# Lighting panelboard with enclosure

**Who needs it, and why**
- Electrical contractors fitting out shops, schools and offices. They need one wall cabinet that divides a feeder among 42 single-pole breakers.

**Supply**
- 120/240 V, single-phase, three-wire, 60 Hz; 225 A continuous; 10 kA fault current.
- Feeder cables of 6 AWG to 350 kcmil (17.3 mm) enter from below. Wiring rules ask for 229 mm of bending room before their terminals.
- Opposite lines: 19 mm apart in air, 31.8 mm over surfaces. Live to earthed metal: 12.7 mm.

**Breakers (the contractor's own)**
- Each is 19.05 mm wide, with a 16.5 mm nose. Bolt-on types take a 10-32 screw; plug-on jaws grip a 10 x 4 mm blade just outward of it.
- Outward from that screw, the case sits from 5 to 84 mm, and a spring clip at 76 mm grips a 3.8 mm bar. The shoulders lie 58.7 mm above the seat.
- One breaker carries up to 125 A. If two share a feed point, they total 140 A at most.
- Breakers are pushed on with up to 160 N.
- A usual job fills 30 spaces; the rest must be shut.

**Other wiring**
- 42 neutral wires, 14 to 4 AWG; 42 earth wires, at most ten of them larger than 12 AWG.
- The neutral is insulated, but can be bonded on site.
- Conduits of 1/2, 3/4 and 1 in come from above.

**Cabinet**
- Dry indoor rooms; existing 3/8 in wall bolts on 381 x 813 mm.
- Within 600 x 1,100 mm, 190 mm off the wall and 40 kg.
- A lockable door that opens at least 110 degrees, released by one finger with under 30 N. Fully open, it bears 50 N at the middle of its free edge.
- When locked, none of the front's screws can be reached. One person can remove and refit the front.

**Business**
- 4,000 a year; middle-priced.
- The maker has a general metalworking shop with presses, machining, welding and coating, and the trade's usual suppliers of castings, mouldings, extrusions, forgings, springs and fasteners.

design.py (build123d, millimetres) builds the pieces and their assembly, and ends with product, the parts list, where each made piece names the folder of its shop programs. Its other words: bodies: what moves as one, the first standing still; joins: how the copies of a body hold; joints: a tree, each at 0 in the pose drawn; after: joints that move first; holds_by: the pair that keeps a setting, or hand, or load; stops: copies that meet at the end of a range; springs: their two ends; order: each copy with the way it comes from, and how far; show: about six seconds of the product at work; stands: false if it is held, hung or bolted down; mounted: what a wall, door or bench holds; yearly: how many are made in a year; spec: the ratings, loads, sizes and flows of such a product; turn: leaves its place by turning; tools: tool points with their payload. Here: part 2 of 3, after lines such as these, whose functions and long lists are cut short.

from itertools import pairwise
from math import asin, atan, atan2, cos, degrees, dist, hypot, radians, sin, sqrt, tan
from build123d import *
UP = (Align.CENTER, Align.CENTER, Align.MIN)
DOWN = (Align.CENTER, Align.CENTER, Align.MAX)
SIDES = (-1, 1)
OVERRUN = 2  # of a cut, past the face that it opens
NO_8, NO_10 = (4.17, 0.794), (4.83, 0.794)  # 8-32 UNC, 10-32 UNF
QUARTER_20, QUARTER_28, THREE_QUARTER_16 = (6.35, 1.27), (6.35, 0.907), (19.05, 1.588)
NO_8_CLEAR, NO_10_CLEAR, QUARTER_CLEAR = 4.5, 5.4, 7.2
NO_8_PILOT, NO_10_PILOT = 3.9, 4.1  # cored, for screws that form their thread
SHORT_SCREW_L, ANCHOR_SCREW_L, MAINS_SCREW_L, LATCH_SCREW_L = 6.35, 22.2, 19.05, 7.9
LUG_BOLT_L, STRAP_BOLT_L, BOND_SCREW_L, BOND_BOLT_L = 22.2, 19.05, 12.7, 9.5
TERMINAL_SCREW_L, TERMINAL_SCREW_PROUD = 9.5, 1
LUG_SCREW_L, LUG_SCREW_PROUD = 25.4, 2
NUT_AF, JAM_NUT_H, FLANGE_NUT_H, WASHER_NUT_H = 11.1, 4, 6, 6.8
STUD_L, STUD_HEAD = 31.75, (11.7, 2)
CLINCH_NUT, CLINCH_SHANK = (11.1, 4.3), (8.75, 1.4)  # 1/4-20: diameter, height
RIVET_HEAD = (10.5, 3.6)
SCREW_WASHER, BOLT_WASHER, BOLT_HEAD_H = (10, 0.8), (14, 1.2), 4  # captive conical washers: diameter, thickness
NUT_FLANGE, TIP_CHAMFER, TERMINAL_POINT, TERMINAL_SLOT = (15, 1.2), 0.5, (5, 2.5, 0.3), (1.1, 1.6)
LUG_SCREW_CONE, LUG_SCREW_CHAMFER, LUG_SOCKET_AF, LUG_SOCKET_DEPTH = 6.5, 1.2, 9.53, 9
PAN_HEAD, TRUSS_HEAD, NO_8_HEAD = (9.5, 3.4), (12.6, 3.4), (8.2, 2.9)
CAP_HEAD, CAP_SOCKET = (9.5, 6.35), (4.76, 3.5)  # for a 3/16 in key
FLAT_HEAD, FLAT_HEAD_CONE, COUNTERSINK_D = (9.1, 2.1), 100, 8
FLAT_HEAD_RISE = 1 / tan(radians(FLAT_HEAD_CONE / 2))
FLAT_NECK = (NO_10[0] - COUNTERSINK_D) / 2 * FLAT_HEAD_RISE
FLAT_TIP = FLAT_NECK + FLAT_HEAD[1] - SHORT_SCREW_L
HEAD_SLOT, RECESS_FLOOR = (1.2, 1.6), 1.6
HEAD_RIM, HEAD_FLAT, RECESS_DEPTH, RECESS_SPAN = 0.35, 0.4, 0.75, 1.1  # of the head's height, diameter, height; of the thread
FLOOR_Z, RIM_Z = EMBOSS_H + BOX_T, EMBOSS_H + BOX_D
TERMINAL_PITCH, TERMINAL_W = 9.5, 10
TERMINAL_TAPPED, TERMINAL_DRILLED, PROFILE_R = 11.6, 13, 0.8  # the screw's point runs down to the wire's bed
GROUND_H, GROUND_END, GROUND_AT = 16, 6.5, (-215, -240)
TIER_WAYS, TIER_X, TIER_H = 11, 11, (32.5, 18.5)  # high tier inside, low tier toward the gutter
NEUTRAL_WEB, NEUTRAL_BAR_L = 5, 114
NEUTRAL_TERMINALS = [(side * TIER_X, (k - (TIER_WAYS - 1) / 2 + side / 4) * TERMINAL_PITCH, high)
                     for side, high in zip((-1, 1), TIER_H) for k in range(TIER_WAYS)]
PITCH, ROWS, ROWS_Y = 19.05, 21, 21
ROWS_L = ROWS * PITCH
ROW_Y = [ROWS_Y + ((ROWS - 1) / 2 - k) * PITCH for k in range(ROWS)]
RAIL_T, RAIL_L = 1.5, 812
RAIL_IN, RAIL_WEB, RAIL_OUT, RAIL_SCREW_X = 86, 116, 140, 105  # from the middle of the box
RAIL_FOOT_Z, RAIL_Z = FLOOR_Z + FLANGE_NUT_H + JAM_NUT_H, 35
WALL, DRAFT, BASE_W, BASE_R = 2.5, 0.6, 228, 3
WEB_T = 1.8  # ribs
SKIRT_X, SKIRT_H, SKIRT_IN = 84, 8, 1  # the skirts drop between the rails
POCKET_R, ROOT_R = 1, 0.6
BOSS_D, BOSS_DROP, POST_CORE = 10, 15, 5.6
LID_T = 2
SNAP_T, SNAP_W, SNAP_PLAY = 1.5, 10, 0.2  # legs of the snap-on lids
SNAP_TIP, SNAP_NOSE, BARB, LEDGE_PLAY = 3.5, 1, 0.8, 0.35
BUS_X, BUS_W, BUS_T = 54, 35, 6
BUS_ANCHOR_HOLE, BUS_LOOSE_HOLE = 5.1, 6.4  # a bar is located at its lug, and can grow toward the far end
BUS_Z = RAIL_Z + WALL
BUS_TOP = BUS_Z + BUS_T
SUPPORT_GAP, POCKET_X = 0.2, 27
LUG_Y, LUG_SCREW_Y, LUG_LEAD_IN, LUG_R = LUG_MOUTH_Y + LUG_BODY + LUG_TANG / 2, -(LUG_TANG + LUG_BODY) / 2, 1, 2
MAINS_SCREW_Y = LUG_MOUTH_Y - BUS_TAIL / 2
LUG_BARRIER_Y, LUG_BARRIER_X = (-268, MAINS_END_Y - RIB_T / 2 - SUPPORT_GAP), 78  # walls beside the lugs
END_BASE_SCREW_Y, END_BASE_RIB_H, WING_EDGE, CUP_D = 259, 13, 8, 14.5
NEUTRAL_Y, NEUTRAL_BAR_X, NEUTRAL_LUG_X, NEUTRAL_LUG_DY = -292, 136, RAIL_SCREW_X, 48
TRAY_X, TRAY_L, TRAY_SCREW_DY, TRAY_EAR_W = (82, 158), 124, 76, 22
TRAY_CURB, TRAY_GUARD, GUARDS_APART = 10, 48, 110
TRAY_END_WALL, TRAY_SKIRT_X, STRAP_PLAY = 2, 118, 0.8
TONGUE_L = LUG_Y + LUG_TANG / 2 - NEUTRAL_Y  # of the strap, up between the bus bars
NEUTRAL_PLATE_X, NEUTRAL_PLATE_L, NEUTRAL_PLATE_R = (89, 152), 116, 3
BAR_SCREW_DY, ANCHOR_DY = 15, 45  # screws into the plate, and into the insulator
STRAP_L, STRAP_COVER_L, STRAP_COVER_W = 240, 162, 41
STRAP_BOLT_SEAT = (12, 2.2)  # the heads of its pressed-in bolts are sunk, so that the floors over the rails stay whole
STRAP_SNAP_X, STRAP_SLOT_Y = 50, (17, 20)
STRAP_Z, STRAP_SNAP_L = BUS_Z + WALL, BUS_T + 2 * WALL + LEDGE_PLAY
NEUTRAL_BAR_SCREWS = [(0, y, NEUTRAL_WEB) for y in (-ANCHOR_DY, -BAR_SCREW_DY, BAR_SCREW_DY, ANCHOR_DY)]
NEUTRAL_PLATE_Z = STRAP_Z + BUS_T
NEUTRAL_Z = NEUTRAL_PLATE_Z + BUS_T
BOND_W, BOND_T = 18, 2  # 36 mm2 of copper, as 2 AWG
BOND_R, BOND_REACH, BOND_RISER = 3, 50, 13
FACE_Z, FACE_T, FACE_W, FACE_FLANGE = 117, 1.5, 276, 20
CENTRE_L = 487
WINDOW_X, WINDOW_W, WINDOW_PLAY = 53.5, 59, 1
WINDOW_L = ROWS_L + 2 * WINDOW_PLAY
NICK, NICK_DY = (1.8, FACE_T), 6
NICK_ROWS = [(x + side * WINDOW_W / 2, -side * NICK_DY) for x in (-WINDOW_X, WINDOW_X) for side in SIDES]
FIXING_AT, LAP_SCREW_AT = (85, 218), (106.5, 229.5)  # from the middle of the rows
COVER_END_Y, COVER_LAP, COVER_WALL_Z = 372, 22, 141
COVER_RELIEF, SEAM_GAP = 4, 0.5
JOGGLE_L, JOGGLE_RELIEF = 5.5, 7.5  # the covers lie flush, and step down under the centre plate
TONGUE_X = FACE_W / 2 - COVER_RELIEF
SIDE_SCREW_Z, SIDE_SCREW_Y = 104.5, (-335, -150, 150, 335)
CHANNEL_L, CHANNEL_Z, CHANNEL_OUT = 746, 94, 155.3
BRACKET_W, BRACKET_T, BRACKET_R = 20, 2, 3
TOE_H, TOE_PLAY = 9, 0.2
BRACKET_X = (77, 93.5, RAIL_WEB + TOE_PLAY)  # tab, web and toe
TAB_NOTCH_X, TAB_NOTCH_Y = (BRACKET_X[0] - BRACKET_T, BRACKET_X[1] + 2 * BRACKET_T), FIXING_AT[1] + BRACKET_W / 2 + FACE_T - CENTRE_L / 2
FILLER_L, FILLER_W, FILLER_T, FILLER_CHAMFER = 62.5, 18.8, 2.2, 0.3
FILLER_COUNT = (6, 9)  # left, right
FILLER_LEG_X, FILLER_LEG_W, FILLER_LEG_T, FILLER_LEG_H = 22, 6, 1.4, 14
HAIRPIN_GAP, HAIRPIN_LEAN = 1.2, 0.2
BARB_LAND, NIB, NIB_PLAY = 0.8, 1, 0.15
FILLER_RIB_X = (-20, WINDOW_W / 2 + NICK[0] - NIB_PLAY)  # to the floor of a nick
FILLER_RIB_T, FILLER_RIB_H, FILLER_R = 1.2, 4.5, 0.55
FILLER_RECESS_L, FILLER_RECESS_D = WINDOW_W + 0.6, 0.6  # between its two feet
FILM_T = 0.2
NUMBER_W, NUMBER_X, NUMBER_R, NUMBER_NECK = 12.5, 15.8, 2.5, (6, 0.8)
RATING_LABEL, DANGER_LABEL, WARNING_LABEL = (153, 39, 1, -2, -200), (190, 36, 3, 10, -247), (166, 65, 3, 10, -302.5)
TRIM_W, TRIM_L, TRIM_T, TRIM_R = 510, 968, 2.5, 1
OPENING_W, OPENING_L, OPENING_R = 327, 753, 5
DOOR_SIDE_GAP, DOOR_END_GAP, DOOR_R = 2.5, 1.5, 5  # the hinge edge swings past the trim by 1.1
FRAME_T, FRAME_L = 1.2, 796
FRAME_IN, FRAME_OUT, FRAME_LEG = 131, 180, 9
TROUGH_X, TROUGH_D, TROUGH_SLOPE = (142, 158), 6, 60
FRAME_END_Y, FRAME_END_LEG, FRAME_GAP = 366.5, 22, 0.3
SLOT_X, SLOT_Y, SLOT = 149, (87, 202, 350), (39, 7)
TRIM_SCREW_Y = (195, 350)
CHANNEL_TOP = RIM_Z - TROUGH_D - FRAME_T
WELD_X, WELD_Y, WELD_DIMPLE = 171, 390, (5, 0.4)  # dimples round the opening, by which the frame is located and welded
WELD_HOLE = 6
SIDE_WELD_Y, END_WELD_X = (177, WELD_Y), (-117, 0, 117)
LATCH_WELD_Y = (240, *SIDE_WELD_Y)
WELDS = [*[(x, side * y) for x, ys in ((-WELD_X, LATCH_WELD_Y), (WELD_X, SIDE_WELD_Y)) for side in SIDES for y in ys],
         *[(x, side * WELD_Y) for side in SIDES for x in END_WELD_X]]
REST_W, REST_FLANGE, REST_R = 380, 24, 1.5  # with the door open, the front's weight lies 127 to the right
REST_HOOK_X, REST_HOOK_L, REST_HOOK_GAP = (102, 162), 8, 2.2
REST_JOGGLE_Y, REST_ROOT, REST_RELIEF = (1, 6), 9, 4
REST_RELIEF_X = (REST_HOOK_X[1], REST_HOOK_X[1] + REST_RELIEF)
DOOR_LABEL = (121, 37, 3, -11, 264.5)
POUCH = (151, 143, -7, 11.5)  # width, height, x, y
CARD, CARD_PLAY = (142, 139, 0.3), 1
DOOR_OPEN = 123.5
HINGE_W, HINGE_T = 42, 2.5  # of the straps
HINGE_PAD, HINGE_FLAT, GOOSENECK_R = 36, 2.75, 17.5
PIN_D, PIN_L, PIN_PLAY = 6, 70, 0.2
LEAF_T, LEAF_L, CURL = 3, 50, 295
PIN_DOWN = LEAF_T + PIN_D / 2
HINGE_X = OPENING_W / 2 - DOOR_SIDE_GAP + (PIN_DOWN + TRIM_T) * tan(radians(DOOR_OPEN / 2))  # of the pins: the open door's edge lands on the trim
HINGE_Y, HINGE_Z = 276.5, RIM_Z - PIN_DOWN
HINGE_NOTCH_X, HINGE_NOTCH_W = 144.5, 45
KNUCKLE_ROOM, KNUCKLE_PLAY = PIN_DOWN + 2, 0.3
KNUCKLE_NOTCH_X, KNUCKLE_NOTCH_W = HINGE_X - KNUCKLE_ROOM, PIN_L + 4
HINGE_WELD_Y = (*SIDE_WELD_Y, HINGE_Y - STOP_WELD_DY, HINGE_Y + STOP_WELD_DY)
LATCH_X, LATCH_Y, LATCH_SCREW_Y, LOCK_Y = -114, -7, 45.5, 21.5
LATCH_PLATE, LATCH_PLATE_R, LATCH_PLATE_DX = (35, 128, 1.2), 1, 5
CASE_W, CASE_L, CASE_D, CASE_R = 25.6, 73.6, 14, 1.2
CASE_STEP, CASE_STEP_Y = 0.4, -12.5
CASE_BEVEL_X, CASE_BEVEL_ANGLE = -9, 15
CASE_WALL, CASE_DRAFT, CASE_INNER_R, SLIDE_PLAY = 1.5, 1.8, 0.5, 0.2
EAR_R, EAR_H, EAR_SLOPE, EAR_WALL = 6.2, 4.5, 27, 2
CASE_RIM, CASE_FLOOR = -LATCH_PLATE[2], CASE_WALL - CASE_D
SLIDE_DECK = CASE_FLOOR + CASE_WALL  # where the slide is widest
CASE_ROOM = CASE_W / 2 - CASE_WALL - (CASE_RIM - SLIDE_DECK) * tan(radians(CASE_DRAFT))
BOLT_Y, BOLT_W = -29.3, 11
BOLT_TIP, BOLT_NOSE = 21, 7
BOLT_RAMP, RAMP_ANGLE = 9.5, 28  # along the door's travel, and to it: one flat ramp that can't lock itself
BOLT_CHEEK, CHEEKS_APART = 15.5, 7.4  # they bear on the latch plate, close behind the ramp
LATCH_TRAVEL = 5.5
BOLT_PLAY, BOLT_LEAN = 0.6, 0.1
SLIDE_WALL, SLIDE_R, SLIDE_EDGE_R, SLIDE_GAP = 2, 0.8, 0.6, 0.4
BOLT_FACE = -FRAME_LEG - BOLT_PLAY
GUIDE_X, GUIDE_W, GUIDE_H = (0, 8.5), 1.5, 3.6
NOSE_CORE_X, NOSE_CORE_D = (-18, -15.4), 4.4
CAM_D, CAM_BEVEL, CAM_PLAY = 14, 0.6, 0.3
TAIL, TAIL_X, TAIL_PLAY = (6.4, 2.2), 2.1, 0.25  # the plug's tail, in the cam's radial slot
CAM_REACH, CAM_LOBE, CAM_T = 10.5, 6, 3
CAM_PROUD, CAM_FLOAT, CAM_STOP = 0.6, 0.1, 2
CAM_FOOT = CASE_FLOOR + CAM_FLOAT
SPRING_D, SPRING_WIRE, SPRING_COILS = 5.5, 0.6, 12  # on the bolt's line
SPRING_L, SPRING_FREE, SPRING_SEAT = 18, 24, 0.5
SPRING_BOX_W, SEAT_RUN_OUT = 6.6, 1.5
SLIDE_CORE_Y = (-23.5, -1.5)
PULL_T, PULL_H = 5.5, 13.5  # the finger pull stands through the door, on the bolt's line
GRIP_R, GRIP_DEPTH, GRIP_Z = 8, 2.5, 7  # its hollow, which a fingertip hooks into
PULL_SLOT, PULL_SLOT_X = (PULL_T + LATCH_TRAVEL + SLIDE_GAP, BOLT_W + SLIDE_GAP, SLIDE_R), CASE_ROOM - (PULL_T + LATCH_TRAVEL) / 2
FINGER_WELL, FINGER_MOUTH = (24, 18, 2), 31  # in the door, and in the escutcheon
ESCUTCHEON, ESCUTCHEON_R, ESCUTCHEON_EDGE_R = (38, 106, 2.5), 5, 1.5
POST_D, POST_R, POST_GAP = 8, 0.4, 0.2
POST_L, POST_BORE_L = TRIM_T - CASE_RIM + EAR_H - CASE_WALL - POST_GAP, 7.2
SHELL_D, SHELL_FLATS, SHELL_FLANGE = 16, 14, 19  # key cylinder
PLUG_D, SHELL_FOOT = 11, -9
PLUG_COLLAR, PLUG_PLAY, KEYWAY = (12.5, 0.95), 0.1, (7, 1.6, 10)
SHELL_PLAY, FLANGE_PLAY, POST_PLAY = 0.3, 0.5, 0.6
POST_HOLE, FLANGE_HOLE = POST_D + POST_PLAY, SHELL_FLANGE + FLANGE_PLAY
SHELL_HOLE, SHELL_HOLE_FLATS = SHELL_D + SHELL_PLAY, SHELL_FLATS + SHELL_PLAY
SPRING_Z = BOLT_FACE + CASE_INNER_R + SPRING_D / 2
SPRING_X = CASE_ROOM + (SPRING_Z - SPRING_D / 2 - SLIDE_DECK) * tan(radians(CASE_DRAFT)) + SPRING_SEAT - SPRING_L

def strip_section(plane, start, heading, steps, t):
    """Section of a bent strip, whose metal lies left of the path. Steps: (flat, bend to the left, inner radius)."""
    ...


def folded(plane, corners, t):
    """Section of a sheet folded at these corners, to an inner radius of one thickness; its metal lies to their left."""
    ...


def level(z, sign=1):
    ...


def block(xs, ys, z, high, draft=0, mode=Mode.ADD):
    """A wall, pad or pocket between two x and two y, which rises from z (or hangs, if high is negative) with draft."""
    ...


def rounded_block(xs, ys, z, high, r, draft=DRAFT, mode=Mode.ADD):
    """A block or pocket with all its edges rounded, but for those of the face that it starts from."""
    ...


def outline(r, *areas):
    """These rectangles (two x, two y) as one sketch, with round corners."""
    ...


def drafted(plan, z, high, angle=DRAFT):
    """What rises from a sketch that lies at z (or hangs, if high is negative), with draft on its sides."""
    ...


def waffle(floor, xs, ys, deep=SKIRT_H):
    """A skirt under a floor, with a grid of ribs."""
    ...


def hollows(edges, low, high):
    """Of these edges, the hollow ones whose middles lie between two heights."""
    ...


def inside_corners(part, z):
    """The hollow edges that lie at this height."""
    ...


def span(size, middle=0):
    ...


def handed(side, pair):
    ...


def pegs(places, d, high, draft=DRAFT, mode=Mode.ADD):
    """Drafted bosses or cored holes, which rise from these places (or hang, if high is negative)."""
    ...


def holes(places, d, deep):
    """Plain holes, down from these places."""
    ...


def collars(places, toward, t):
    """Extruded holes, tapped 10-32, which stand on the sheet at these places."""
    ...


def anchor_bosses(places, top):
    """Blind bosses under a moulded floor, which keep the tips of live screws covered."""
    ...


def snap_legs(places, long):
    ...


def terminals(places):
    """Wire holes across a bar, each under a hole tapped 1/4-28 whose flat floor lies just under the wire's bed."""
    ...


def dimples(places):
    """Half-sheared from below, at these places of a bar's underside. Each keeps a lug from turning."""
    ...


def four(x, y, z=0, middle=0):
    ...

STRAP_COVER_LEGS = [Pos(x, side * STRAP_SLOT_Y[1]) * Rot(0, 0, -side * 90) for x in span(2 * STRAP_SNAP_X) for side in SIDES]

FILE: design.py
def make_neutral_insulator():
    """A ribbed tray that stands on the rail's foot, with a guard at each end of the terminals. The origin is under the neutral bar."""
    inner, outer, ear, web = (x - NEUTRAL_BAR_X for x in (*TRAY_X, RAIL_SCREW_X, TRAY_SKIRT_X))
    end, guard, top = TRAY_L / 2, -TIER_X - TERMINAL_W / 2, WALL + TRAY_GUARD
    anchors = [(0, side * ANCHOR_DY) for side in SIDES]
    with BuildPart() as room:
        add(drafted(outline(2 * POCKET_R, ((inner + WALL, outer - WALL), span(TRAY_L - 2 * TRAY_END_WALL))), top, -TRAY_GUARD))
        # Seats for the plate
        for y in (*span(4 * BAR_SCREW_DY), *span(GUARDS_APART)):
            block((inner, outer), span(WEB_T, y), WALL, BUS_T, DRAFT, Mode.SUBTRACT)
        pegs([(x, y, WALL) for x, y in anchors], BOSS_D, BUS_T, mode=Mode.SUBTRACT)
        fillet(room.edges().group_by(Axis.Z)[0], ROOT_R)
    with BuildPart() as tray:
        extrude(outline(BASE_R, ((inner, outer), span(TRAY_L)), (span(TRAY_EAR_W, ear), span(2 * (TRAY_SCREW_DY + WING_EDGE)))), WALL)
        waffle(tray, (web, outer - SKIRT_IN), (SKIRT_IN - end, -end / 2, 0, end / 2, end - SKIRT_IN), BUS_Z - RAIL_FOOT_Z - RAIL_T)
        add(drafted(outline(BASE_R, ((inner, outer), span(TRAY_L))), WALL, TRAY_GUARD))
        add(room.part, mode=Mode.SUBTRACT)
        # Cut down to a curb between the guards, and open for the strap
        for xs, ys, z in (((inner - OVERRUN, guard), span(2 * TRAY_L), WALL + TRAY_CURB),
                          ((inner, outer + OVERRUN), span(GUARDS_APART), WALL + TRAY_CURB),
                          ((inner - OVERRUN, 0), span(BUS_W + 2 * STRAP_PLAY), WALL)):
            block(xs, ys, top, z - top, DRAFT, Mode.SUBTRACT)
        anchor_bosses(anchors, WALL + BUS_T)
        holes([(ear, side * TRAY_SCREW_DY, WALL) for side in SIDES], NO_10_CLEAR, WALL)
    return tray.part


def make_neutral_strap():
    """Joins the two neutral plates. Its tongue carries the neutral lug, in line with the main lugs."""
    with BuildPart() as strap:
        extrude(outline(NEUTRAL_PLATE_R, (span(STRAP_L), span(BUS_W)), (span(BUS_W), (0, TONGUE_L))), BUS_T)
        holes([(0, LUG_Y - NEUTRAL_Y, BUS_T)], CLINCH_SHANK[0], BUS_T)
        with Locations(level(0, -1)), GridLocations(2 * NEUTRAL_LUG_X, 0, 2, 1):
            CounterBoreHole(QUARTER_20[0] / 2, STRAP_BOLT_SEAT[0] / 2, STRAP_BOLT_SEAT[1], BUS_T)
        holes([(0, MAINS_SCREW_Y - NEUTRAL_Y, BUS_T)], BUS_LOOSE_HOLE, BUS_T)
        dimples([(0, LUG_Y + LUG_SCREW_Y - NEUTRAL_Y, 0)])
    return strap.part


def make_strap_cover():
    """The neutral strap's upper insulator, under the feeder cables. z = 0 lies on the strap."""
    edge, slit = STRAP_COVER_W / 2, SNAP_W / 2 + 2
    with BuildPart() as cover:
        Box(STRAP_COVER_L, STRAP_COVER_W, LID_T, align=UP)
        for side in SIDES:
            for xs in (span(2 * (STRAP_SNAP_X - slit)), *[handed(s, (STRAP_SNAP_X + slit, STRAP_COVER_L / 2)) for s in SIDES]):
                block(xs, handed(side, (edge - LID_T, edge)), 0, -BUS_T - WALL, DRAFT)
            # Ribs in line with the lug barriers, which lengthen the creepage
            for x in (POCKET_X, LUG_BARRIER_X):
                block(span(SNAP_T, side * x), span(STRAP_COVER_W - 2 * LID_T), LID_T, BUS_T, DRAFT)
        fillet(inside_corners(cover, LID_T), ROOT_R)
        # Way out for the strap's tongue, and for the radii at its root
        block(span(BUS_W + 2 * NEUTRAL_PLATE_R), (0, edge + OVERRUN), -BUS_T - WALL, BUS_T + WALL, DRAFT, Mode.SUBTRACT)
        snap_legs(STRAP_COVER_LEGS, STRAP_SNAP_L)
    return cover.part


def make_neutral_plate():
    """Joins a neutral bar to the strap. Either end has a seat for the bonding strap, or for the one-hole lug of an earth electrode's conductor."""
    seat = NEUTRAL_LUG_X - NEUTRAL_BAR_X
    with BuildPart() as plate:
        block([x - NEUTRAL_BAR_X for x in NEUTRAL_PLATE_X], span(NEUTRAL_PLATE_L), 0, BUS_T)
        fillet(plate.edges().filter_by(Axis.Z), NEUTRAL_PLATE_R)
        holes([(0, side * BAR_SCREW_DY, BUS_T) for side in SIDES], NO_10[0], BUS_T)
        holes([(0, side * ANCHOR_DY, BUS_T) for side in SIDES], NO_10_CLEAR, BUS_T)
        holes([(seat, 0, BUS_T)], QUARTER_CLEAR, BUS_T)
        holes([(seat, side * NEUTRAL_LUG_DY, BUS_T) for side in SIDES], QUARTER_20[0], BUS_T)
        dimples([(seat, side * (NEUTRAL_LUG_DY + LUG_SCREW_Y), 0) for side in SIDES])
    return plate.part


def neutral_section():
    with BuildSketch() as section:
        Rectangle(2 * TIER_X, NEUTRAL_WEB, align=(Align.CENTER, Align.MIN))
        for side, high in zip(SIDES, TIER_H):
            with Locations((side * TIER_X, high / 2)):
                Rectangle(TERMINAL_W, high)
        fillet(section.vertices(), PROFILE_R)
    return section.sketch


def make_neutral_bar():
    """An extrusion with two staggered tiers of terminals; the wires come from the gutter at +x."""
    with BuildPart() as bar:
        extrude(Plane.XZ * neutral_section(), NEUTRAL_BAR_L / 2, both=True)
        terminals(NEUTRAL_TERMINALS)
        holes(NEUTRAL_BAR_SCREWS, NO_10_CLEAR, NEUTRAL_WEB)
    return bar.part


def make_bonding_strap():
    """Parked on the rail. At a service entrance it is refitted pointing the other way, and bolted to the neutral plate."""
    rise = NEUTRAL_Z - RAIL_Z
    with BuildPart() as strap:
        extrude(folded(Plane.XZ, [(-BOND_W / 2, 0), (BOND_RISER, 0), (BOND_RISER, rise), (BOND_REACH + BOND_W / 2, rise)], BOND_T), BOND_W / 2, both=True)
        ends = strap.edges().filter_by(Axis.Z).group_by(Axis.X)
        fillet(ends[0] + ends[-1], BOND_R)
        holes([(0, 0, BOND_T), (BOND_REACH, 0, rise + BOND_T)], QUARTER_CLEAR, BOND_T)
    return strap.part


def make_dead_front_bracket():
    """Its toe hooks over the rail's edge, and keeps it from turning about its one screw."""
    tab, web, toe = (x - RAIL_SCREW_X for x in BRACKET_X)
    top = FACE_Z - FACE_T - RAIL_Z
    path = [(tab, top - BRACKET_T), (web, top - BRACKET_T), (web, 0), (toe, 0), (toe, -TOE_H)]
    with BuildPart() as bracket:
        extrude(folded(Plane.XZ, path, BRACKET_T), BRACKET_W / 2, both=True)
        edges = bracket.edges()
        fillet(edges.filter_by(Axis.Z).group_by(Axis.X)[0] + edges.filter_by(Axis.X).group_by(Axis.Z)[0], BRACKET_R)
        holes([(0, 0, BRACKET_T)], NO_10_CLEAR, BRACKET_T)
        collars([(FIXING_AT[0] - RAIL_SCREW_X, 0, top - BRACKET_T)], (0, 0, -1), BRACKET_T)
    return bracket.part


# ---------------------------------------------------------------- dead front

def face_pan(ys, deep):
    """The dead front's section, with both edges turned down, between two y. z = 0 is its face."""
    x = FACE_W / 2
    extrude(folded(Plane.XZ.offset(-ys[0]), [(x, -deep), (x, 0), (-x, 0), (-x, -deep)], FACE_T), ys[1] - ys[0], dir=(0, 1, 0))


def make_centre_plate():
    with BuildPart() as plate:
        face_pan(span(CENTRE_L), FACE_FLANGE)
        with BuildSketch():
            with GridLocations(2 * WINDOW_X, 0, 2, 1):
                Rectangle(WINDOW_W, WINDOW_L)
            # A nick at each end of each space
            with Locations(*NICK_ROWS), GridLocations(0, PITCH, 1, ROWS):
                Rectangle(2 * NICK[0], NICK[1])
            with Locations(*four(*FIXING_AT), *four(*LAP_SCREW_AT)):
                Circle(NO_10_CLEAR / 2)
        extrude(amount=-FACE_T, mode=Mode.SUBTRACT)
        for side in SIDES:
            collars([(side * (FACE_W / 2 - FACE_T), y - ROWS_Y, SIDE_SCREW_Z - FACE_Z) for y in SIDE_SCREW_Y[1:3]], (-side, 0, 0), FACE_T)
    return plate.part


def end_cover(seam):
    """A cover whose seam lies so far from the box's middle. The origin is on the seam; its joggled tongue laps under the centre plate."""
    end = COVER_END_Y - seam
    path = [(-COVER_LAP, -2 * FACE_T), (SEAM_GAP, -2 * FACE_T), (SEAM_GAP + JOGGLE_L, -FACE_T), (end, -FACE_T), (end, COVER_WALL_Z - FACE_Z)]
    with BuildPart() as cover:
        face_pan((JOGGLE_RELIEF, end - COVER_RELIEF), FACE_FLANGE)
        extrude(folded(Plane.YZ, path, FACE_T), TONGUE_X, both=True)
        for side in SIDES:
            # Room for the bracket's tab
            block(handed(side, TAB_NOTCH_X), (-COVER_LAP, TAB_NOTCH_Y), -FACE_T, -FACE_T, mode=Mode.SUBTRACT)
            collars([(side * LAP_SCREW_AT[0], LAP_SCREW_AT[1] - CENTRE_L / 2, -2 * FACE_T)], (0, 0, -1), FACE_T)
            collars([(side * (FACE_W / 2 - FACE_T), SIDE_SCREW_Y[-1] - seam, SIDE_SCREW_Z - FACE_Z)], (-side, 0, 0), FACE_T)
    return cover.part


def make_top_cover():
    return end_cover(CENTRE_L / 2 + ROWS_Y)


def make_lug_cover():
    return end_cover(CENTRE_L / 2 - ROWS_Y)


def make_side_channel():
    """Shuts off the gutter and takes the trim screws. The origin is at the foot of its web."""
    wide, high = CHANNEL_OUT - FACE_W / 2, CHANNEL_TOP - CHANNEL_Z
    with BuildPart() as channel:
        extrude(folded(Plane.XZ, [(wide, high), (0, high), (0, 0), (wide, 0)], FACE_T), CHANNEL_L / 2, both=True)
        collars([(SLOT_X - FACE_W / 2, side * y, high - FACE_T) for side in SIDES for y in TRIM_SCREW_Y], (0, 0, -1), FACE_T)
        with Locations(*[(0, y, SIDE_SCREW_Z - CHANNEL_Z) for y in SIDE_SCREW_Y]):
            Cylinder(NO_10_CLEAR / 2, 2 * FACE_T, rotation=(0, 90, 0), mode=Mode.SUBTRACT)
    return channel.part


def filler_leg():
    """A hairpin that springs out under the window's edge at +x. It is drafted toward +y, for the slide that moulds it."""
    root, t, tip, top = FILLER_LEG_X, FILLER_LEG_T, -FILLER_LEG_H, FILLER_T
    turn, barb, nib, ledge = root + t + HAIRPIN_GAP, WINDOW_W / 2 + BARB, WINDOW_W / 2 - NIB_PLAY, -FACE_T - LEDGE_PLAY
    with BuildSketch() as side:
        Polygon((root, top), (root, tip), (turn + t - HAIRPIN_LEAN, tip), (barb, ledge - BARB_LAND), (barb, ledge), (nib, ledge), (nib, ledge + NIB),
                (nib - NIB, ledge + NIB), (nib - NIB, ledge - NIB), (turn, tip + t), (root + t, tip + t), (root + t, top), align=None)
        fillet(side.vertices().group_by(Axis.Y)[0], t + FILLER_R)
        fillet(side.vertices().sort_by_distance((turn - HAIRPIN_GAP / 2, tip + t))[:2], FILLER_R)
        fillet(side.vertices().sort_by_distance((nib, ledge))[0], 2 * NIB_PLAY)
    with BuildPart() as leg:
        add(Plane.XZ * drafted(side.sketch, FILLER_LEG_W / 2, -FILLER_LEG_W))
        block((0, FILLER_L), span(FILLER_LEG_W), FILLER_RECESS_D, tip - OVERRUN, DRAFT, Mode.INTERSECT)
    return leg.part


def make_filler():
    """Shuts one 3/4 in space. Two legs hold it down; two ribs end in the space's nicks, and keep it from shifting along or across the window."""
    under = FILLER_RECESS_D
    with BuildPart() as filler:
        Box(FILLER_L, FILLER_W, FILLER_T, align=UP)
        chamfer(filler.edges().group_by(Axis.Z)[-1], FILLER_CHAMFER)
        Box(FILLER_RECESS_L, FILLER_W, under, align=UP, mode=Mode.SUBTRACT)
        for side in SIDES:
            block(handed(side, FILLER_RIB_X), span(FILLER_RIB_T, -side * NICK_DY), under, -FILLER_RIB_H, DRAFT)
            add(Rot(0, 0, 90 - side * 90) * filler_leg())
        fillet(inside_corners(filler, under), FILLER_R)
    return filler.part


def film(wide, high, radius):
    with BuildPart() as label:
        with BuildSketch():
            RectangleRounded(wide, high, radius)
        extrude(amount=FILM_T)
    return label.part


def make_rating_label():
    return film(*RATING_LABEL[:3])


def make_danger_label():
    return film(*DANGER_LABEL[:3])


def make_warning_label():
    return film(*WARNING_LABEL[:3])


def make_door_label():
    return film(*DOOR_LABEL[:3])


def make_number_strip():
    """A tab for each space, joined in a strip."""
    with BuildPart() as strip:
        with BuildSketch():
            with GridLocations(0, PITCH, 1, ROWS):
                RectangleRounded(NUMBER_W, PITCH - NUMBER_NECK[1], NUMBER_R)
            Rectangle(NUMBER_NECK[0], ROWS_L - PITCH)
        extrude(amount=FILM_T)
    return strip.part


# ---------------------------------------------------------------- front

def make_trim():
    with BuildPart() as trim:
        with BuildSketch():
            RectangleRounded(TRIM_W, TRIM_L, TRIM_R)
            RectangleRounded(OPENING_W, OPENING_L, OPENING_R, mode=Mode.SUBTRACT)
        extrude(amount=TRIM_T)
        with Locations(*WELDS):
            Cylinder(WELD_DIMPLE[0] / 2, WELD_DIMPLE[1], align=DOWN)
        holes([(x, y, TRIM_T) for x, y in WELDS], *WELD_DIMPLE)
    return trim.part


def frame_section(beyond=0):
    """Weld flange, trough, the ridge that the door shuts on, and the leg that the latch hooks under. x = 0 is the slots' line."""
    run = TROUGH_D / tan(radians(TROUGH_SLOPE))
    path = [(FRAME_OUT + beyond, 0), (TROUGH_X[1] + run, 0), (TROUGH_X[1], -TROUGH_D), (TROUGH_X[0], -TROUGH_D), (TROUGH_X[0] - run, 0),
            (FRAME_IN, 0), (FRAME_IN, -FRAME_LEG - beyond)]
    return folded(Plane.XZ, [(x - SLOT_X, z) for x, z in path], FRAME_T)


def frame_side(weld_ys):
    with BuildPart() as frame:
        extrude(frame_section(), FRAME_L / 2, both=True)
        with BuildSketch(level(-TROUGH_D)):
            with Locations(*[(0, side * y) for side in SIDES for y in SLOT_Y]):
                SlotOverall(*SLOT, rotation=90)
        extrude(amount=-FRAME_T, mode=Mode.SUBTRACT)
        holes([(WELD_X - SLOT_X, side * y) for side in SIDES for y in weld_ys], WELD_HOLE, FRAME_T)
    return frame.part


def make_latch_frame():
    with BuildPart() as frame:
        mirror(frame_side(LATCH_WELD_Y), Plane.YZ)
    return frame.part


def make_hinge_frame():
    with BuildPart() as frame:
        add(frame_side(HINGE_WELD_Y))
        for y in span(2 * HINGE_Y):
            for x, wide in ((HINGE_NOTCH_X, HINGE_NOTCH_W), (KNUCKLE_NOTCH_X, KNUCKLE_NOTCH_W)):
                block((x - SLOT_X, FRAME_OUT - SLOT_X), span(wide, y), 0, -FRAME_LEG, mode=Mode.SUBTRACT)
    return frame.part


def make_frame_end():
    with BuildPart() as frame:
        extrude(folded(Plane.YZ, [(FRAME_L / 2 - FRAME_END_Y, 0), (0, 0), (0, -FRAME_END_LEG)], FRAME_T), FRAME_IN - FRAME_GAP, both=True)
        holes([(x, WELD_Y - FRAME_END_Y) for x in END_WELD_X], WELD_HOLE, FRAME_T)
    return frame.part


def make_trim_rest():
    """Carries the front while its screws go in. Its two ends stand square on the edge of the box's lower lip, at y = 0; two hooks reach down behind that lip."""
    path = [(REST_FLANGE, 0), (REST_JOGGLE_Y[1], 0), (REST_JOGGLE_Y[0], -REST_HOOK_GAP), (-REST_HOOK_L, -REST_HOOK_GAP)]
    with BuildPart() as rest:
        block(span(REST_W), (0, REST_FLANGE), 0, -TRIM_T)
        block(span(2 * REST_HOOK_X[1]), (0, REST_ROOT), 0, -TRIM_T, mode=Mode.SUBTRACT)
        extrude(folded(Plane.YZ, path, TRIM_T), REST_HOOK_X[1], both=True)
        for xs in (handed(-1, REST_RELIEF_X), span(2 * REST_HOOK_X[0]), REST_RELIEF_X):
            extrude(outline(REST_R, (xs, (-REST_HOOK_L - OVERRUN, REST_ROOT))), REST_HOOK_GAP + TRIM_T, dir=(0, 0, -1), mode=Mode.SUBTRACT)
        fillet(rest.edges().filter_by(Axis.Z).group_by(Axis.Y)[1].sort_by(Axis.X)[1:-1], REST_R)
    return rest.part


def make_door():
    with BuildPart() as door:
        with BuildSketch():
            RectangleRounded(OPENING_W - 2 * DOOR_SIDE_GAP, OPENING_L - 2 * DOOR_END_GAP, DOOR_R)
            # Openings for the finger pull, the cylinder and the escutcheon's posts
            with Locations((LATCH_X, LATCH_Y + BOLT_Y)):
                RectangleRounded(*FINGER_WELL, mode=Mode.SUBTRACT)
            with Locations((LATCH_X, LATCH_Y + LOCK_Y)):
                Circle(FLANGE_HOLE / 2, mode=Mode.SUBTRACT)
            with Locations(*[(LATCH_X, y) for y in span(2 * LATCH_SCREW_Y, LATCH_Y)]):
                Circle(POST_HOLE / 2, mode=Mode.SUBTRACT)
        extrude(amount=TRIM_T)
    return door.part


def hinge_strap_steps():
    """Pad, gooseneck about the pin, arm and knuckle. The arm meets the opening's edge as the door's edge lands on the trim."""
    t, flat, knuckle = HINGE_T, HINGE_FLAT, (PIN_D + PIN_PLAY) / 2
    lift = PIN_DOWN - 2 * t  # of the first bend's centre above the pin
    edge = hypot(HINGE_X - OPENING_W / 2, PIN_DOWN)
    outside, inside = GOOSENECK_R + 2 * t, GOOSENECK_R - t
    first, second = hypot(outside, flat), hypot(inside, flat)
    neck_from = 180 - degrees(asin(lift / first) - atan(flat / outside))
    arm = 180 + DOOR_OPEN - degrees(asin(PIN_DOWN / edge) + asin(knuckle / edge))
    elbow = arm + degrees(asin((knuckle - t) / second))
    neck_to = elbow - degrees(atan(flat / inside))
    return [(HINGE_PAD - sqrt(first ** 2 - lift ** 2), neck_from - 270, t),
            (flat, neck_to - neck_from, GOOSENECK_R),
            (flat, arm + 90 - neck_to, t),
            (sqrt(second ** 2 - (knuckle - t) ** 2), CURL, knuckle)]


def make_hinge_strap():
    """About its pin, with the door shut."""
    with BuildPart() as strap:
        extrude(strip_section(Plane.XZ, (-HINGE_PAD, PIN_DOWN - HINGE_T), 0, hinge_strap_steps(), HINGE_T), HINGE_W / 2, both=True)
    return strap.part

def make_hinge_leaf():
    """The fixed half, whose two knuckles are curled tight on the pin."""
    with BuildPart() as leaf:
        extrude(strip_section(Plane.XZ, (LEAF_L, PIN_DOWN), 180, [(LEAF_L, CURL, PIN_D / 2)], LEAF_T), PIN_L / 2, both=True)
        Box(2 * KNUCKLE_ROOM, HINGE_W + 2 * KNUCKLE_PLAY, 2 * KNUCKLE_ROOM, mode=Mode.SUBTRACT)
    return leaf.part


def make_directory_card():
    with BuildPart() as card:
        Box(*CARD, align=UP)
    return card.part


# ---------------------------------------------------------------- latch

def make_latch_plate():
    with BuildPart() as plate:
        with BuildSketch():
            with Locations((LATCH_PLATE_DX, 0)):
                RectangleRounded(*LATCH_PLATE[:2], LATCH_PLATE_R)
            with Locations((PULL_SLOT_X, BOLT_Y)):
                RectangleRounded(*PULL_SLOT, mode=Mode.SUBTRACT)
            with GridLocations(0, 2 * LATCH_SCREW_Y, 1, 2):
                Circle(POST_HOLE / 2, mode=Mode.SUBTRACT)
        extrude(amount=-LATCH_PLATE[2])
        # Double-D hole that keeps the cylinder from turning
        with BuildSketch(), Locations((0, LOCK_Y)):
            Circle(SHELL_HOLE / 2)
            Rectangle(SHELL_HOLE_FLATS, 2 * SHELL_D, mode=Mode.INTERSECT)
        extrude(amount=-LATCH_PLATE[2], mode=Mode.SUBTRACT)
    return plate.part


def ear_outline():
    """Both ears, and the case between them."""
    y, tip = CASE_L / 2 - CASE_R, LATCH_SCREW_Y + EAR_R / sin(radians(EAR_SLOPE))
    x = (tip - y) * tan(radians(EAR_SLOPE))
    with BuildSketch() as ears:
        Polygon((x, -y), (x, y), (0, tip), (-x, y), (-x, -y), (0, -tip), align=None)
        fillet(ears.vertices().filter_by_position(Axis.X, -1, 1), EAR_R)
    return ears.sketch


def latch_room():
    """The hollows of the housing: for the slide, with a seat for the spring, and in each ear for a post of the escutcheon."""
    x = CASE_W / 2 - CASE_WALL
    with BuildSketch() as ear:
        offset(ear_outline(), -EAR_WALL, kind=Kind.INTERSECTION)
        split(bisect_by=Plane.XZ.offset(-CASE_L / 2), keep=Keep.BOTTOM)
        fillet(ear.vertices().group_by(Axis.Y)[0], 2 * CASE_INNER_R)
    with BuildPart() as room:
        add(drafted(ear.sketch, CASE_RIM, CASE_WALL - EAR_H, CASE_DRAFT))
        fillet(room.edges().group_by(Axis.Z)[0], CASE_INNER_R)
        mirror(about=Plane.XZ)
        rounded_block(span(2 * x), span(CASE_L - 2 * CASE_WALL), CASE_RIM, CASE_FLOOR - CASE_RIM, CASE_INNER_R, CASE_DRAFT)
        # The seat runs on past the bolt, and clears the radii at its root
        block(span(2 * (x + SPRING_SEAT)), (BOLT_Y - SPRING_BOX_W / 2, BOLT_Y + BOLT_W / 2 + SEAT_RUN_OUT), CASE_RIM, CASE_FLOOR - CASE_RIM, CASE_DRAFT)
    return room.part


def make_latch_housing():
    back = -CASE_D - CASE_STEP
    gate = span(BOLT_W + 2 * SLIDE_PLAY + 2 * (SLIDE_DECK - back) * tan(radians(CASE_DRAFT)), BOLT_Y)
    with BuildPart() as housing:
        rounded_block(span(CASE_W), span(CASE_L), CASE_RIM, -CASE_D - CASE_RIM, CASE_R, CASE_DRAFT)
        # The back stands a little higher at the bolt's end
        rounded_block(span(CASE_W), (-CASE_L / 2, CASE_STEP_Y), CASE_RIM, back - CASE_RIM, CASE_R, CASE_DRAFT)
        # It is bevelled along the side that faces the frame
        with Locations(Pos(CASE_BEVEL_X, 0, -CASE_D) * Rot(0, CASE_BEVEL_ANGLE, 0)):
            Box(CASE_W, CASE_L, OVERRUN, align=DOWN, mode=Mode.SUBTRACT)
        add(drafted(ear_outline(), CASE_RIM, -EAR_H, CASE_DRAFT))
        fillet(inside_corners(housing, CASE_RIM - EAR_H), CASE_INNER_R)
        add(latch_room(), mode=Mode.SUBTRACT)
        # Gates for the bolt's nose and for its tail
        block((-CASE_W, LATCH_TRAVEL + BOLT_NOSE - BOLT_TIP + SLIDE_GAP), gate, back, CASE_RIM - back, CASE_DRAFT, Mode.SUBTRACT)
        block((CASE_ROOM - CASE_WALL, CASE_W), gate, back, BOLT_FACE + SLIDE_PLAY - back, CASE_DRAFT, Mode.SUBTRACT)
        # Two keys that guide the bolt's tail and cradle the spring, and the stop for the cam's lobe when unlocked
        for y in span(SPRING_BOX_W - 2 * SLIDE_PLAY - GUIDE_W, BOLT_Y):
            block(GUIDE_X, span(GUIDE_W, y), CASE_FLOOR, GUIDE_H, CASE_DRAFT)
        roots = housing.edges().filter_by_position(Axis.X, *span(2 * GUIDE_X[1] + SLIDE_GAP)).filter_by_position(Axis.Y, *span(SPRING_BOX_W, BOLT_Y))
        fillet(hollows(roots, CASE_FLOOR, CASE_FLOOR), POST_R)
        block((CAM_D / 2 + SLIDE_GAP, CASE_ROOM + CASE_INNER_R), span(CAM_STOP, LOCK_Y + (CAM_LOBE + CAM_STOP) / 2), CASE_FLOOR, CAM_T, CASE_DRAFT)
        holes([(0, LOCK_Y, CASE_FLOOR)], CAM_D + CAM_PLAY, CASE_WALL)
        holes([(0, side * LATCH_SCREW_Y, CASE_RIM) for side in SIDES], NO_8_CLEAR, EAR_H)
    return housing.part


def spring_box():
    """The hollow in the slide's back, for the spring and the housing's keys."""
    deep = SPRING_Z + SPRING_D / 2 - CASE_FLOOR
    xs = SPRING_X - deep * tan(radians(CASE_DRAFT)), GUIDE_X[1] + SLIDE_GAP
    with BuildPart() as box:
        rounded_block(xs, span(SPRING_BOX_W, BOLT_Y), CASE_FLOOR, deep + CASE_INNER_R, CASE_INNER_R, CASE_DRAFT)
    return box.part


def make_latch_slide():
    """Ramp, cheeks, spring box and finger pull lie in one line; beside them is the toe that the cam blocks."""
    left, right, high = -CASE_ROOM, CASE_ROOM - LATCH_TRAVEL, CASE_RIM - SLIDE_PLAY - SLIDE_DECK
    bolt, nose, top = span(BOLT_W, BOLT_Y), -BOLT_TIP - OVERRUN, SLIDE_DECK + high
    body = (left, right), (bolt[0], SLIDE_CORE_Y[1] + SLIDE_WALL)
    toe = (left + SLIDE_WALL, -CAM_LOBE / 2 - CAM_PLAY), (SLIDE_CORE_Y[1], LOCK_Y - CAM_D / 2 - SLIDE_GAP)
    plan = outline(SLIDE_R, body, toe, ((nose, CASE_ROOM - SLIDE_PLAY), bolt))
    with BuildPart() as slide:
        add(drafted(plan, SLIDE_DECK, -CASE_WALL, CASE_DRAFT))
        fillet(slide.edges().group_by(Axis.Z)[0], SLIDE_EDGE_R)
        block((nose, BOLT_NOSE - BOLT_TIP), bolt, SLIDE_DECK, -BOLT_RAMP, CASE_DRAFT)
        add(drafted(plan, SLIDE_DECK, BOLT_FACE - SLIDE_DECK, CASE_DRAFT))
        add(drafted(outline(SLIDE_R, body, ((-BOLT_CHEEK, right), bolt)), SLIDE_DECK, high, CASE_DRAFT))
        rounded_block((right - PULL_T, right), bolt, SLIDE_DECK, PULL_H - SLIDE_DECK, SLIDE_R, CASE_DRAFT)
        # The ramp, and the finger pull's hollow
        with BuildSketch(Plane.XZ.offset(-BOLT_Y)):
            Polygon((BOLT_LEAN - BOLT_TIP, BOLT_FACE), (nose - OVERRUN, BOLT_FACE), (nose - OVERRUN, SLIDE_DECK - BOLT_RAMP),
                    (BOLT_RAMP * tan(radians(RAMP_ANGLE)) - BOLT_TIP, SLIDE_DECK - BOLT_RAMP), (-BOLT_TIP, SLIDE_DECK), align=None)
            with Locations((right - PULL_T + GRIP_DEPTH - GRIP_R, GRIP_Z)):
                Circle(GRIP_R)
        extrude(amount=BOLT_W, both=True, mode=Mode.SUBTRACT)
        add(spring_box(), mode=Mode.SUBTRACT)
        fillet(slide.faces().filter_by(Plane.XY).sort_by(SortBy.AREA)[-1].inner_wires().edges(), POST_R)
        # Cores beside the bolt, between its cheeks and in its nose
        for end, ys in ((right - SLIDE_WALL, SLIDE_CORE_Y), (SPRING_X - SLIDE_WALL, span(CHEEKS_APART, BOLT_Y))):
            rounded_block((-CASE_W, end), ys, top, BOLT_FACE - top, CASE_INNER_R, CASE_DRAFT, Mode.SUBTRACT)
        rounded_block(NOSE_CORE_X, span(BOLT_W / 2, BOLT_Y), BOLT_FACE, -NOSE_CORE_D, CASE_INNER_R, 2 * CASE_DRAFT, Mode.SUBTRACT)
    return slide.part


def make_lock_cam():
    """Its hub turns in the housing's back; the plug's tail drives it by the slot."""
    foot, long = CAM_FOOT, CAM_T + CASE_WALL + CAM_PROUD
    with BuildSketch() as plan:
        Rectangle(CAM_REACH, CAM_LOBE, align=(Align.MIN, Align.CENTER))
        Circle(CAM_REACH, mode=Mode.INTERSECT)
        Circle(CAM_D / 2)
        fillet(plan.vertices().filter_by(lambda corner: abs(corner.Y) > 1), CASE_INNER_R)
    with BuildPart() as cam:
        add(drafted(plan.sketch, foot, CAM_T, CASE_DRAFT))
        pegs([(0, 0, foot)], CAM_D, CAM_T - long, CASE_DRAFT)
        chamfer(cam.edges().group_by(Axis.Z)[0], CAM_BEVEL)
        slot = outline(CASE_INNER_R, (span(TAIL[0] + 2 * TAIL_PLAY, TAIL_X), span(TAIL[1] + 2 * TAIL_PLAY)))
        add(drafted(slot, foot + CAM_T, -long, CASE_DRAFT), mode=Mode.SUBTRACT)
    return cam.part


def make_escutcheon():
    """On the door's face, with two posts that take the latch screws from inside."""
    wide, long, thick = ESCUTCHEON
    with BuildPart() as escutcheon:
        add(drafted(outline(ESCUTCHEON_R, (span(wide), span(long))), 0, thick, CASE_DRAFT))
        fillet(escutcheon.edges().group_by(Axis.Z)[-1], ESCUTCHEON_EDGE_R)
        well = outline(FINGER_WELL[2], (span(FINGER_MOUTH), span(FINGER_WELL[1], BOLT_Y)))
        add(drafted(well, thick, -thick, CASE_DRAFT), mode=Mode.SUBTRACT)
        pegs([(0, LOCK_Y, thick)], SHELL_D + FLANGE_PLAY, -thick, CASE_DRAFT, Mode.SUBTRACT)
        fillet(escutcheon.faces().sort_by(Axis.Z)[-1].inner_wires().edges(), CASE_INNER_R)
        pegs([(0, side * LATCH_SCREW_Y, 0) for side in SIDES], POST_D, -POST_L, CASE_DRAFT)
        pegs([(0, side * LATCH_SCREW_Y, -POST_L) for side in SIDES], NO_8_PILOT, POST_BORE_L, CASE_DRAFT, Mode.SUBTRACT)
        fillet(inside_corners(escutcheon, 0) + inside_corners(escutcheon, POST_BORE_L - POST_L), POST_R)
    return escutcheon.part


def make_latch_spring():
    with BuildPart() as spring:
        Cylinder(SPRING_D / 2, SPRING_L, align=UP)
        Cylinder(SPRING_D / 2 - SPRING_WIRE, SPRING_L, align=UP, mode=Mode.SUBTRACT)
    return spring.part


# ---------------------------------------------------------------- bought parts

def make_lock_shell():
    foot, face = SHELL_FOOT, TRIM_T + ESCUTCHEON[2]
    with BuildPart() as shell:
        with BuildSketch():
            Circle(SHELL_D / 2)
            Rectangle(SHELL_FLATS, SHELL_D, mode=Mode.INTERSECT)
        extrude(amount=foot)
        Cylinder(SHELL_FLANGE / 2, TRIM_T, align=UP)
        Cylinder(SHELL_D / 2, face, align=UP)
        holes([(0, 0, face)], PLUG_D + PLUG_PLAY, face - foot)
        recess = PLUG_COLLAR[1] + PLUG_PLAY / 2
        holes([(0, 0, face), (0, 0, foot + recess)], PLUG_COLLAR[0] + PLUG_PLAY, recess)
    return shell.part


def make_lock_plug():
    foot, face = SHELL_FOOT, TRIM_T + ESCUTCHEON[2]
    with BuildPart() as plug:
        with Locations((0, 0, foot)):
            Cylinder(PLUG_D / 2, face - foot, align=UP)
            with Locations((TAIL_X, 0)):
                Box(*TAIL, CAM_T, align=DOWN)
        with Locations((0, 0, foot), (0, 0, face - PLUG_COLLAR[1])):
            Cylinder(PLUG_COLLAR[0] / 2, PLUG_COLLAR[1], align=UP)
        block(span(KEYWAY[0]), span(KEYWAY[1]), face, -KEYWAY[2], mode=Mode.SUBTRACT)
    return plug.part


def make_directory_pouch():
    """Clear film, sealed on three sides and open at the top."""
    with BuildPart() as pouch:
        Box(*POUCH[:2], CARD[2] + 2 * FILM_T, align=UP)
        block(span(CARD[0] + CARD_PLAY), (POUCH[1] / 2 - CARD[1] - CARD_PLAY, POUCH[1] / 2), FILM_T, CARD[2], mode=Mode.SUBTRACT)
    return pouch.part


def make_hinge_pin():
    """A round head rivet, as set. z = 0 is under its first head."""
    (wide, high), r = RIVET_HEAD, PIN_D / 2
    with BuildPart() as pin:
        with BuildSketch(Plane.XZ):
            with BuildLine():
                half = Polyline((wide / 2, 0), (r, 0), (r, -PIN_L / 2), (0, -PIN_L / 2), (0, high))
                TangentArc(half @ 1, half @ 0, tangent=(1, 0))
            make_face()
        revolve(axis=Axis.Z)
        mirror(about=level(-PIN_L / 2))
    return pin.part


def cross_recess(r, top, high):
    """In the head, so high, of a screw whose thread has this radius."""
    floor = top - RECESS_DEPTH * high
    for plane in (Plane.XZ, Plane.YZ):
        with BuildSketch(plane) as wing:
            Polygon((-RECESS_SPAN * r, top), (-RECESS_FLOOR / 2, floor), (RECESS_FLOOR / 2, floor), (RECESS_SPAN * r, top), align=None)
        extrude(wing.sketch, HEAD_SLOT[0] / 2, both=True, mode=Mode.SUBTRACT)


def make_pan_screw(thread, long, head=PAN_HEAD, washer=None):
    """washer: the diameter and thickness of a captive conical one. z = 0 bears on the work."""
    (wide, high), seat = head, washer[1] if washer else 0
    r, tip, top = thread[0] / 2, seat - long, seat + high
    with BuildPart() as screw:
        with BuildSketch(Plane.XZ):
            with BuildLine():
                side = Polyline((wide / 2, seat + HEAD_RIM * high), (wide / 2, seat), (r, seat), (r, tip + TIP_CHAMFER), (r - TIP_CHAMFER, tip),
                                (0, tip), (0, top), (HEAD_FLAT * wide / 2, top))
                TangentArc(side @ 1, side @ 0, tangent=(1, 0))
            make_face()
        revolve(axis=Axis.Z)
        if washer:
            Cylinder(washer[0] / 2, seat, align=UP)
        cross_recess(r, top, high)
        block(span(wide + OVERRUN), span(HEAD_SLOT[0]), top, -HEAD_SLOT[1], mode=Mode.SUBTRACT)
    return screw.part


def make_flat_screw():
    """10-32, for thin sheet. z = 0 is the mouth of its countersink."""
    (wide, high), r = FLAT_HEAD, NO_10[0] / 2
    rim, top = FLAT_NECK + (wide / 2 - r) * FLAT_HEAD_RISE, FLAT_NECK + high
    with BuildPart() as screw:
        with BuildSketch(Plane.XZ):
            Polygon((0, top), (0, FLAT_TIP), (r - TIP_CHAMFER, FLAT_TIP), (r, FLAT_TIP + TIP_CHAMFER), (r, FLAT_NECK), (wide / 2, rim), (wide / 2, top), align=None)
        revolve(axis=Axis.Z)
        cross_recess(r, top, high)
    return screw.part


def make_bolt(long):
    """1/4-20, with a hexagon head and a captive conical washer."""
    washer, seat = BOLT_WASHER
    with BuildPart() as bolt:
        Cylinder(QUARTER_20[0] / 2, long - seat, align=DOWN)
        chamfer(bolt.edges().group_by(Axis.Z)[0], TIP_CHAMFER)
        Cylinder(washer / 2, seat, align=UP)
        with BuildSketch(level(seat)):
            RegularPolygon(NUT_AF / 2, 6, major_radius=False)
        extrude(amount=BOLT_HEAD_H)
    return bolt.part


def make_lug_bolt():
    """1/4-20, with a socket head and a captive conical washer: its key passes a cable's end that shows through the lug."""
    (washer, seat), (wide, high) = BOLT_WASHER, CAP_HEAD
    with BuildPart() as bolt:
        Cylinder(QUARTER_20[0] / 2, LUG_BOLT_L - seat, align=DOWN)
        Cylinder(washer / 2, seat, align=UP)
        Cylinder(wide / 2, seat + high, align=UP)
        ends = bolt.edges().group_by(Axis.Z)
        chamfer(ends[0] + ends[-1], TIP_CHAMFER)
        with BuildSketch(level(seat + high)):
            RegularPolygon(CAP_SOCKET[0] / 2, 6, major_radius=False)
        extrude(amount=-CAP_SOCKET[1], mode=Mode.SUBTRACT)
    return bolt.part


def make_terminal_screw():
    """Its dog point goes on past the end of the bar's thread, and so clamps the smallest wire."""
    wide, long, edge = TERMINAL_POINT
    with BuildPart() as screw:
        Cylinder(QUARTER_28[0] / 2, TERMINAL_SCREW_L - long, align=DOWN)
        chamfer(screw.edges().group_by(Axis.Z)[0], TIP_CHAMFER)
        Cylinder(wide / 2, TERMINAL_SCREW_L, align=DOWN)
        fillet(screw.edges().group_by(Axis.Z)[0], edge)
        Box(QUARTER_28[0] + OVERRUN, *TERMINAL_SLOT, align=DOWN, mode=Mode.SUBTRACT)
    return screw.part


def make_lug_screw():
    """Its cone reaches the floor of the round bore before its thread runs out, and so clamps the smallest cable."""
    with BuildPart() as screw:
        Cylinder(THREE_QUARTER_16[0] / 2, LUG_SCREW_L, align=DOWN)
        chamfer(screw.edges().group_by(Axis.Z)[0], LUG_SCREW_CONE)
        chamfer(screw.edges().group_by(Axis.Z)[-1], LUG_SCREW_CHAMFER)
        with BuildSketch():
            RegularPolygon(LUG_SOCKET_AF / 2, 6, major_radius=False)
        extrude(amount=-LUG_SOCKET_DEPTH, mode=Mode.SUBTRACT)
    return screw.part


def make_stud(long):
    with BuildPart() as stud:
        Cylinder(QUARTER_20[0] / 2, long, align=UP)
        chamfer(stud.edges().group_by(Axis.Z)[-1], TIP_CHAMFER)
        Cylinder(STUD_HEAD[0] / 2, STUD_HEAD[1], align=DOWN)
    return stud.part


def make_clinch_nut(wide, high):
    """z = 0 bears on the sheet, and its shank points to -z."""
    with BuildPart() as nut:
        Cylinder(wide / 2, high, align=UP)
        Cylinder(CLINCH_SHANK[0] / 2, CLINCH_SHANK[1], align=DOWN)
        holes([(0, 0, high)], QUARTER_20[0], high + CLINCH_SHANK[1])
    return nut.part


def make_nut(high, flange=None):
    with BuildPart() as nut:
        with BuildSketch():
            RegularPolygon(NUT_AF / 2, 6, major_radius=False)
        extrude(amount=high)
        if flange:
            Cylinder(flange[0] / 2, flange[1], align=UP)
        holes([(0, 0, high)], QUARTER_20[0], high)
    return nut.part


# ---------------------------------------------------------------- places

HALF_TURN, TURNED_OVER = Rot(0, 0, 180), Rot(0, 180, 0)
FACING = {1: Rot(0, 0, 0), -1: HALF_TURN}
DOOR = Pos(HINGE_X, 0, HINGE_Z) * Rot(0, DOOR_OPEN, 0) * Pos(-HINGE_X, 0, PIN_DOWN)  # the middle of its inner face
LATCH = DOOR * Pos(LATCH_X, LATCH_Y)
LOCK = LATCH * Pos(0, LOCK_Y)
GROUND_BAR = Pos(*GROUND_AT, FLOOR_Z)
NEUTRAL_BARS = [Pos(side * NEUTRAL_BAR_X, NEUTRAL_Y, NEUTRAL_Z) * FACING[side] for side in SIDES]
MAIN_LUGS = [Pos(side * BUS_X, LUG_Y, BUS_TOP) for side in SIDES]
NEUTRAL_LUG = Pos(0, LUG_Y, NEUTRAL_PLATE_Z)
LUGS = [*MAIN_LUGS, NEUTRAL_LUG]
ROW_SIDES = [(SIDES[k % 2], y) for k, y in enumerate(ROW_Y)]  # odd rows on line A, at the left; even rows on line B
FILLERS = [(side * WINDOW_X, y, FACE_Z) for side, count in zip(SIDES, FILLER_COUNT) for y in ROW_Y[-count:]]

if __name__ == "__main__":
    flat_screw = make_flat_screw()
    short_screw = make_pan_screw(NO_10, SHORT_SCREW_L)
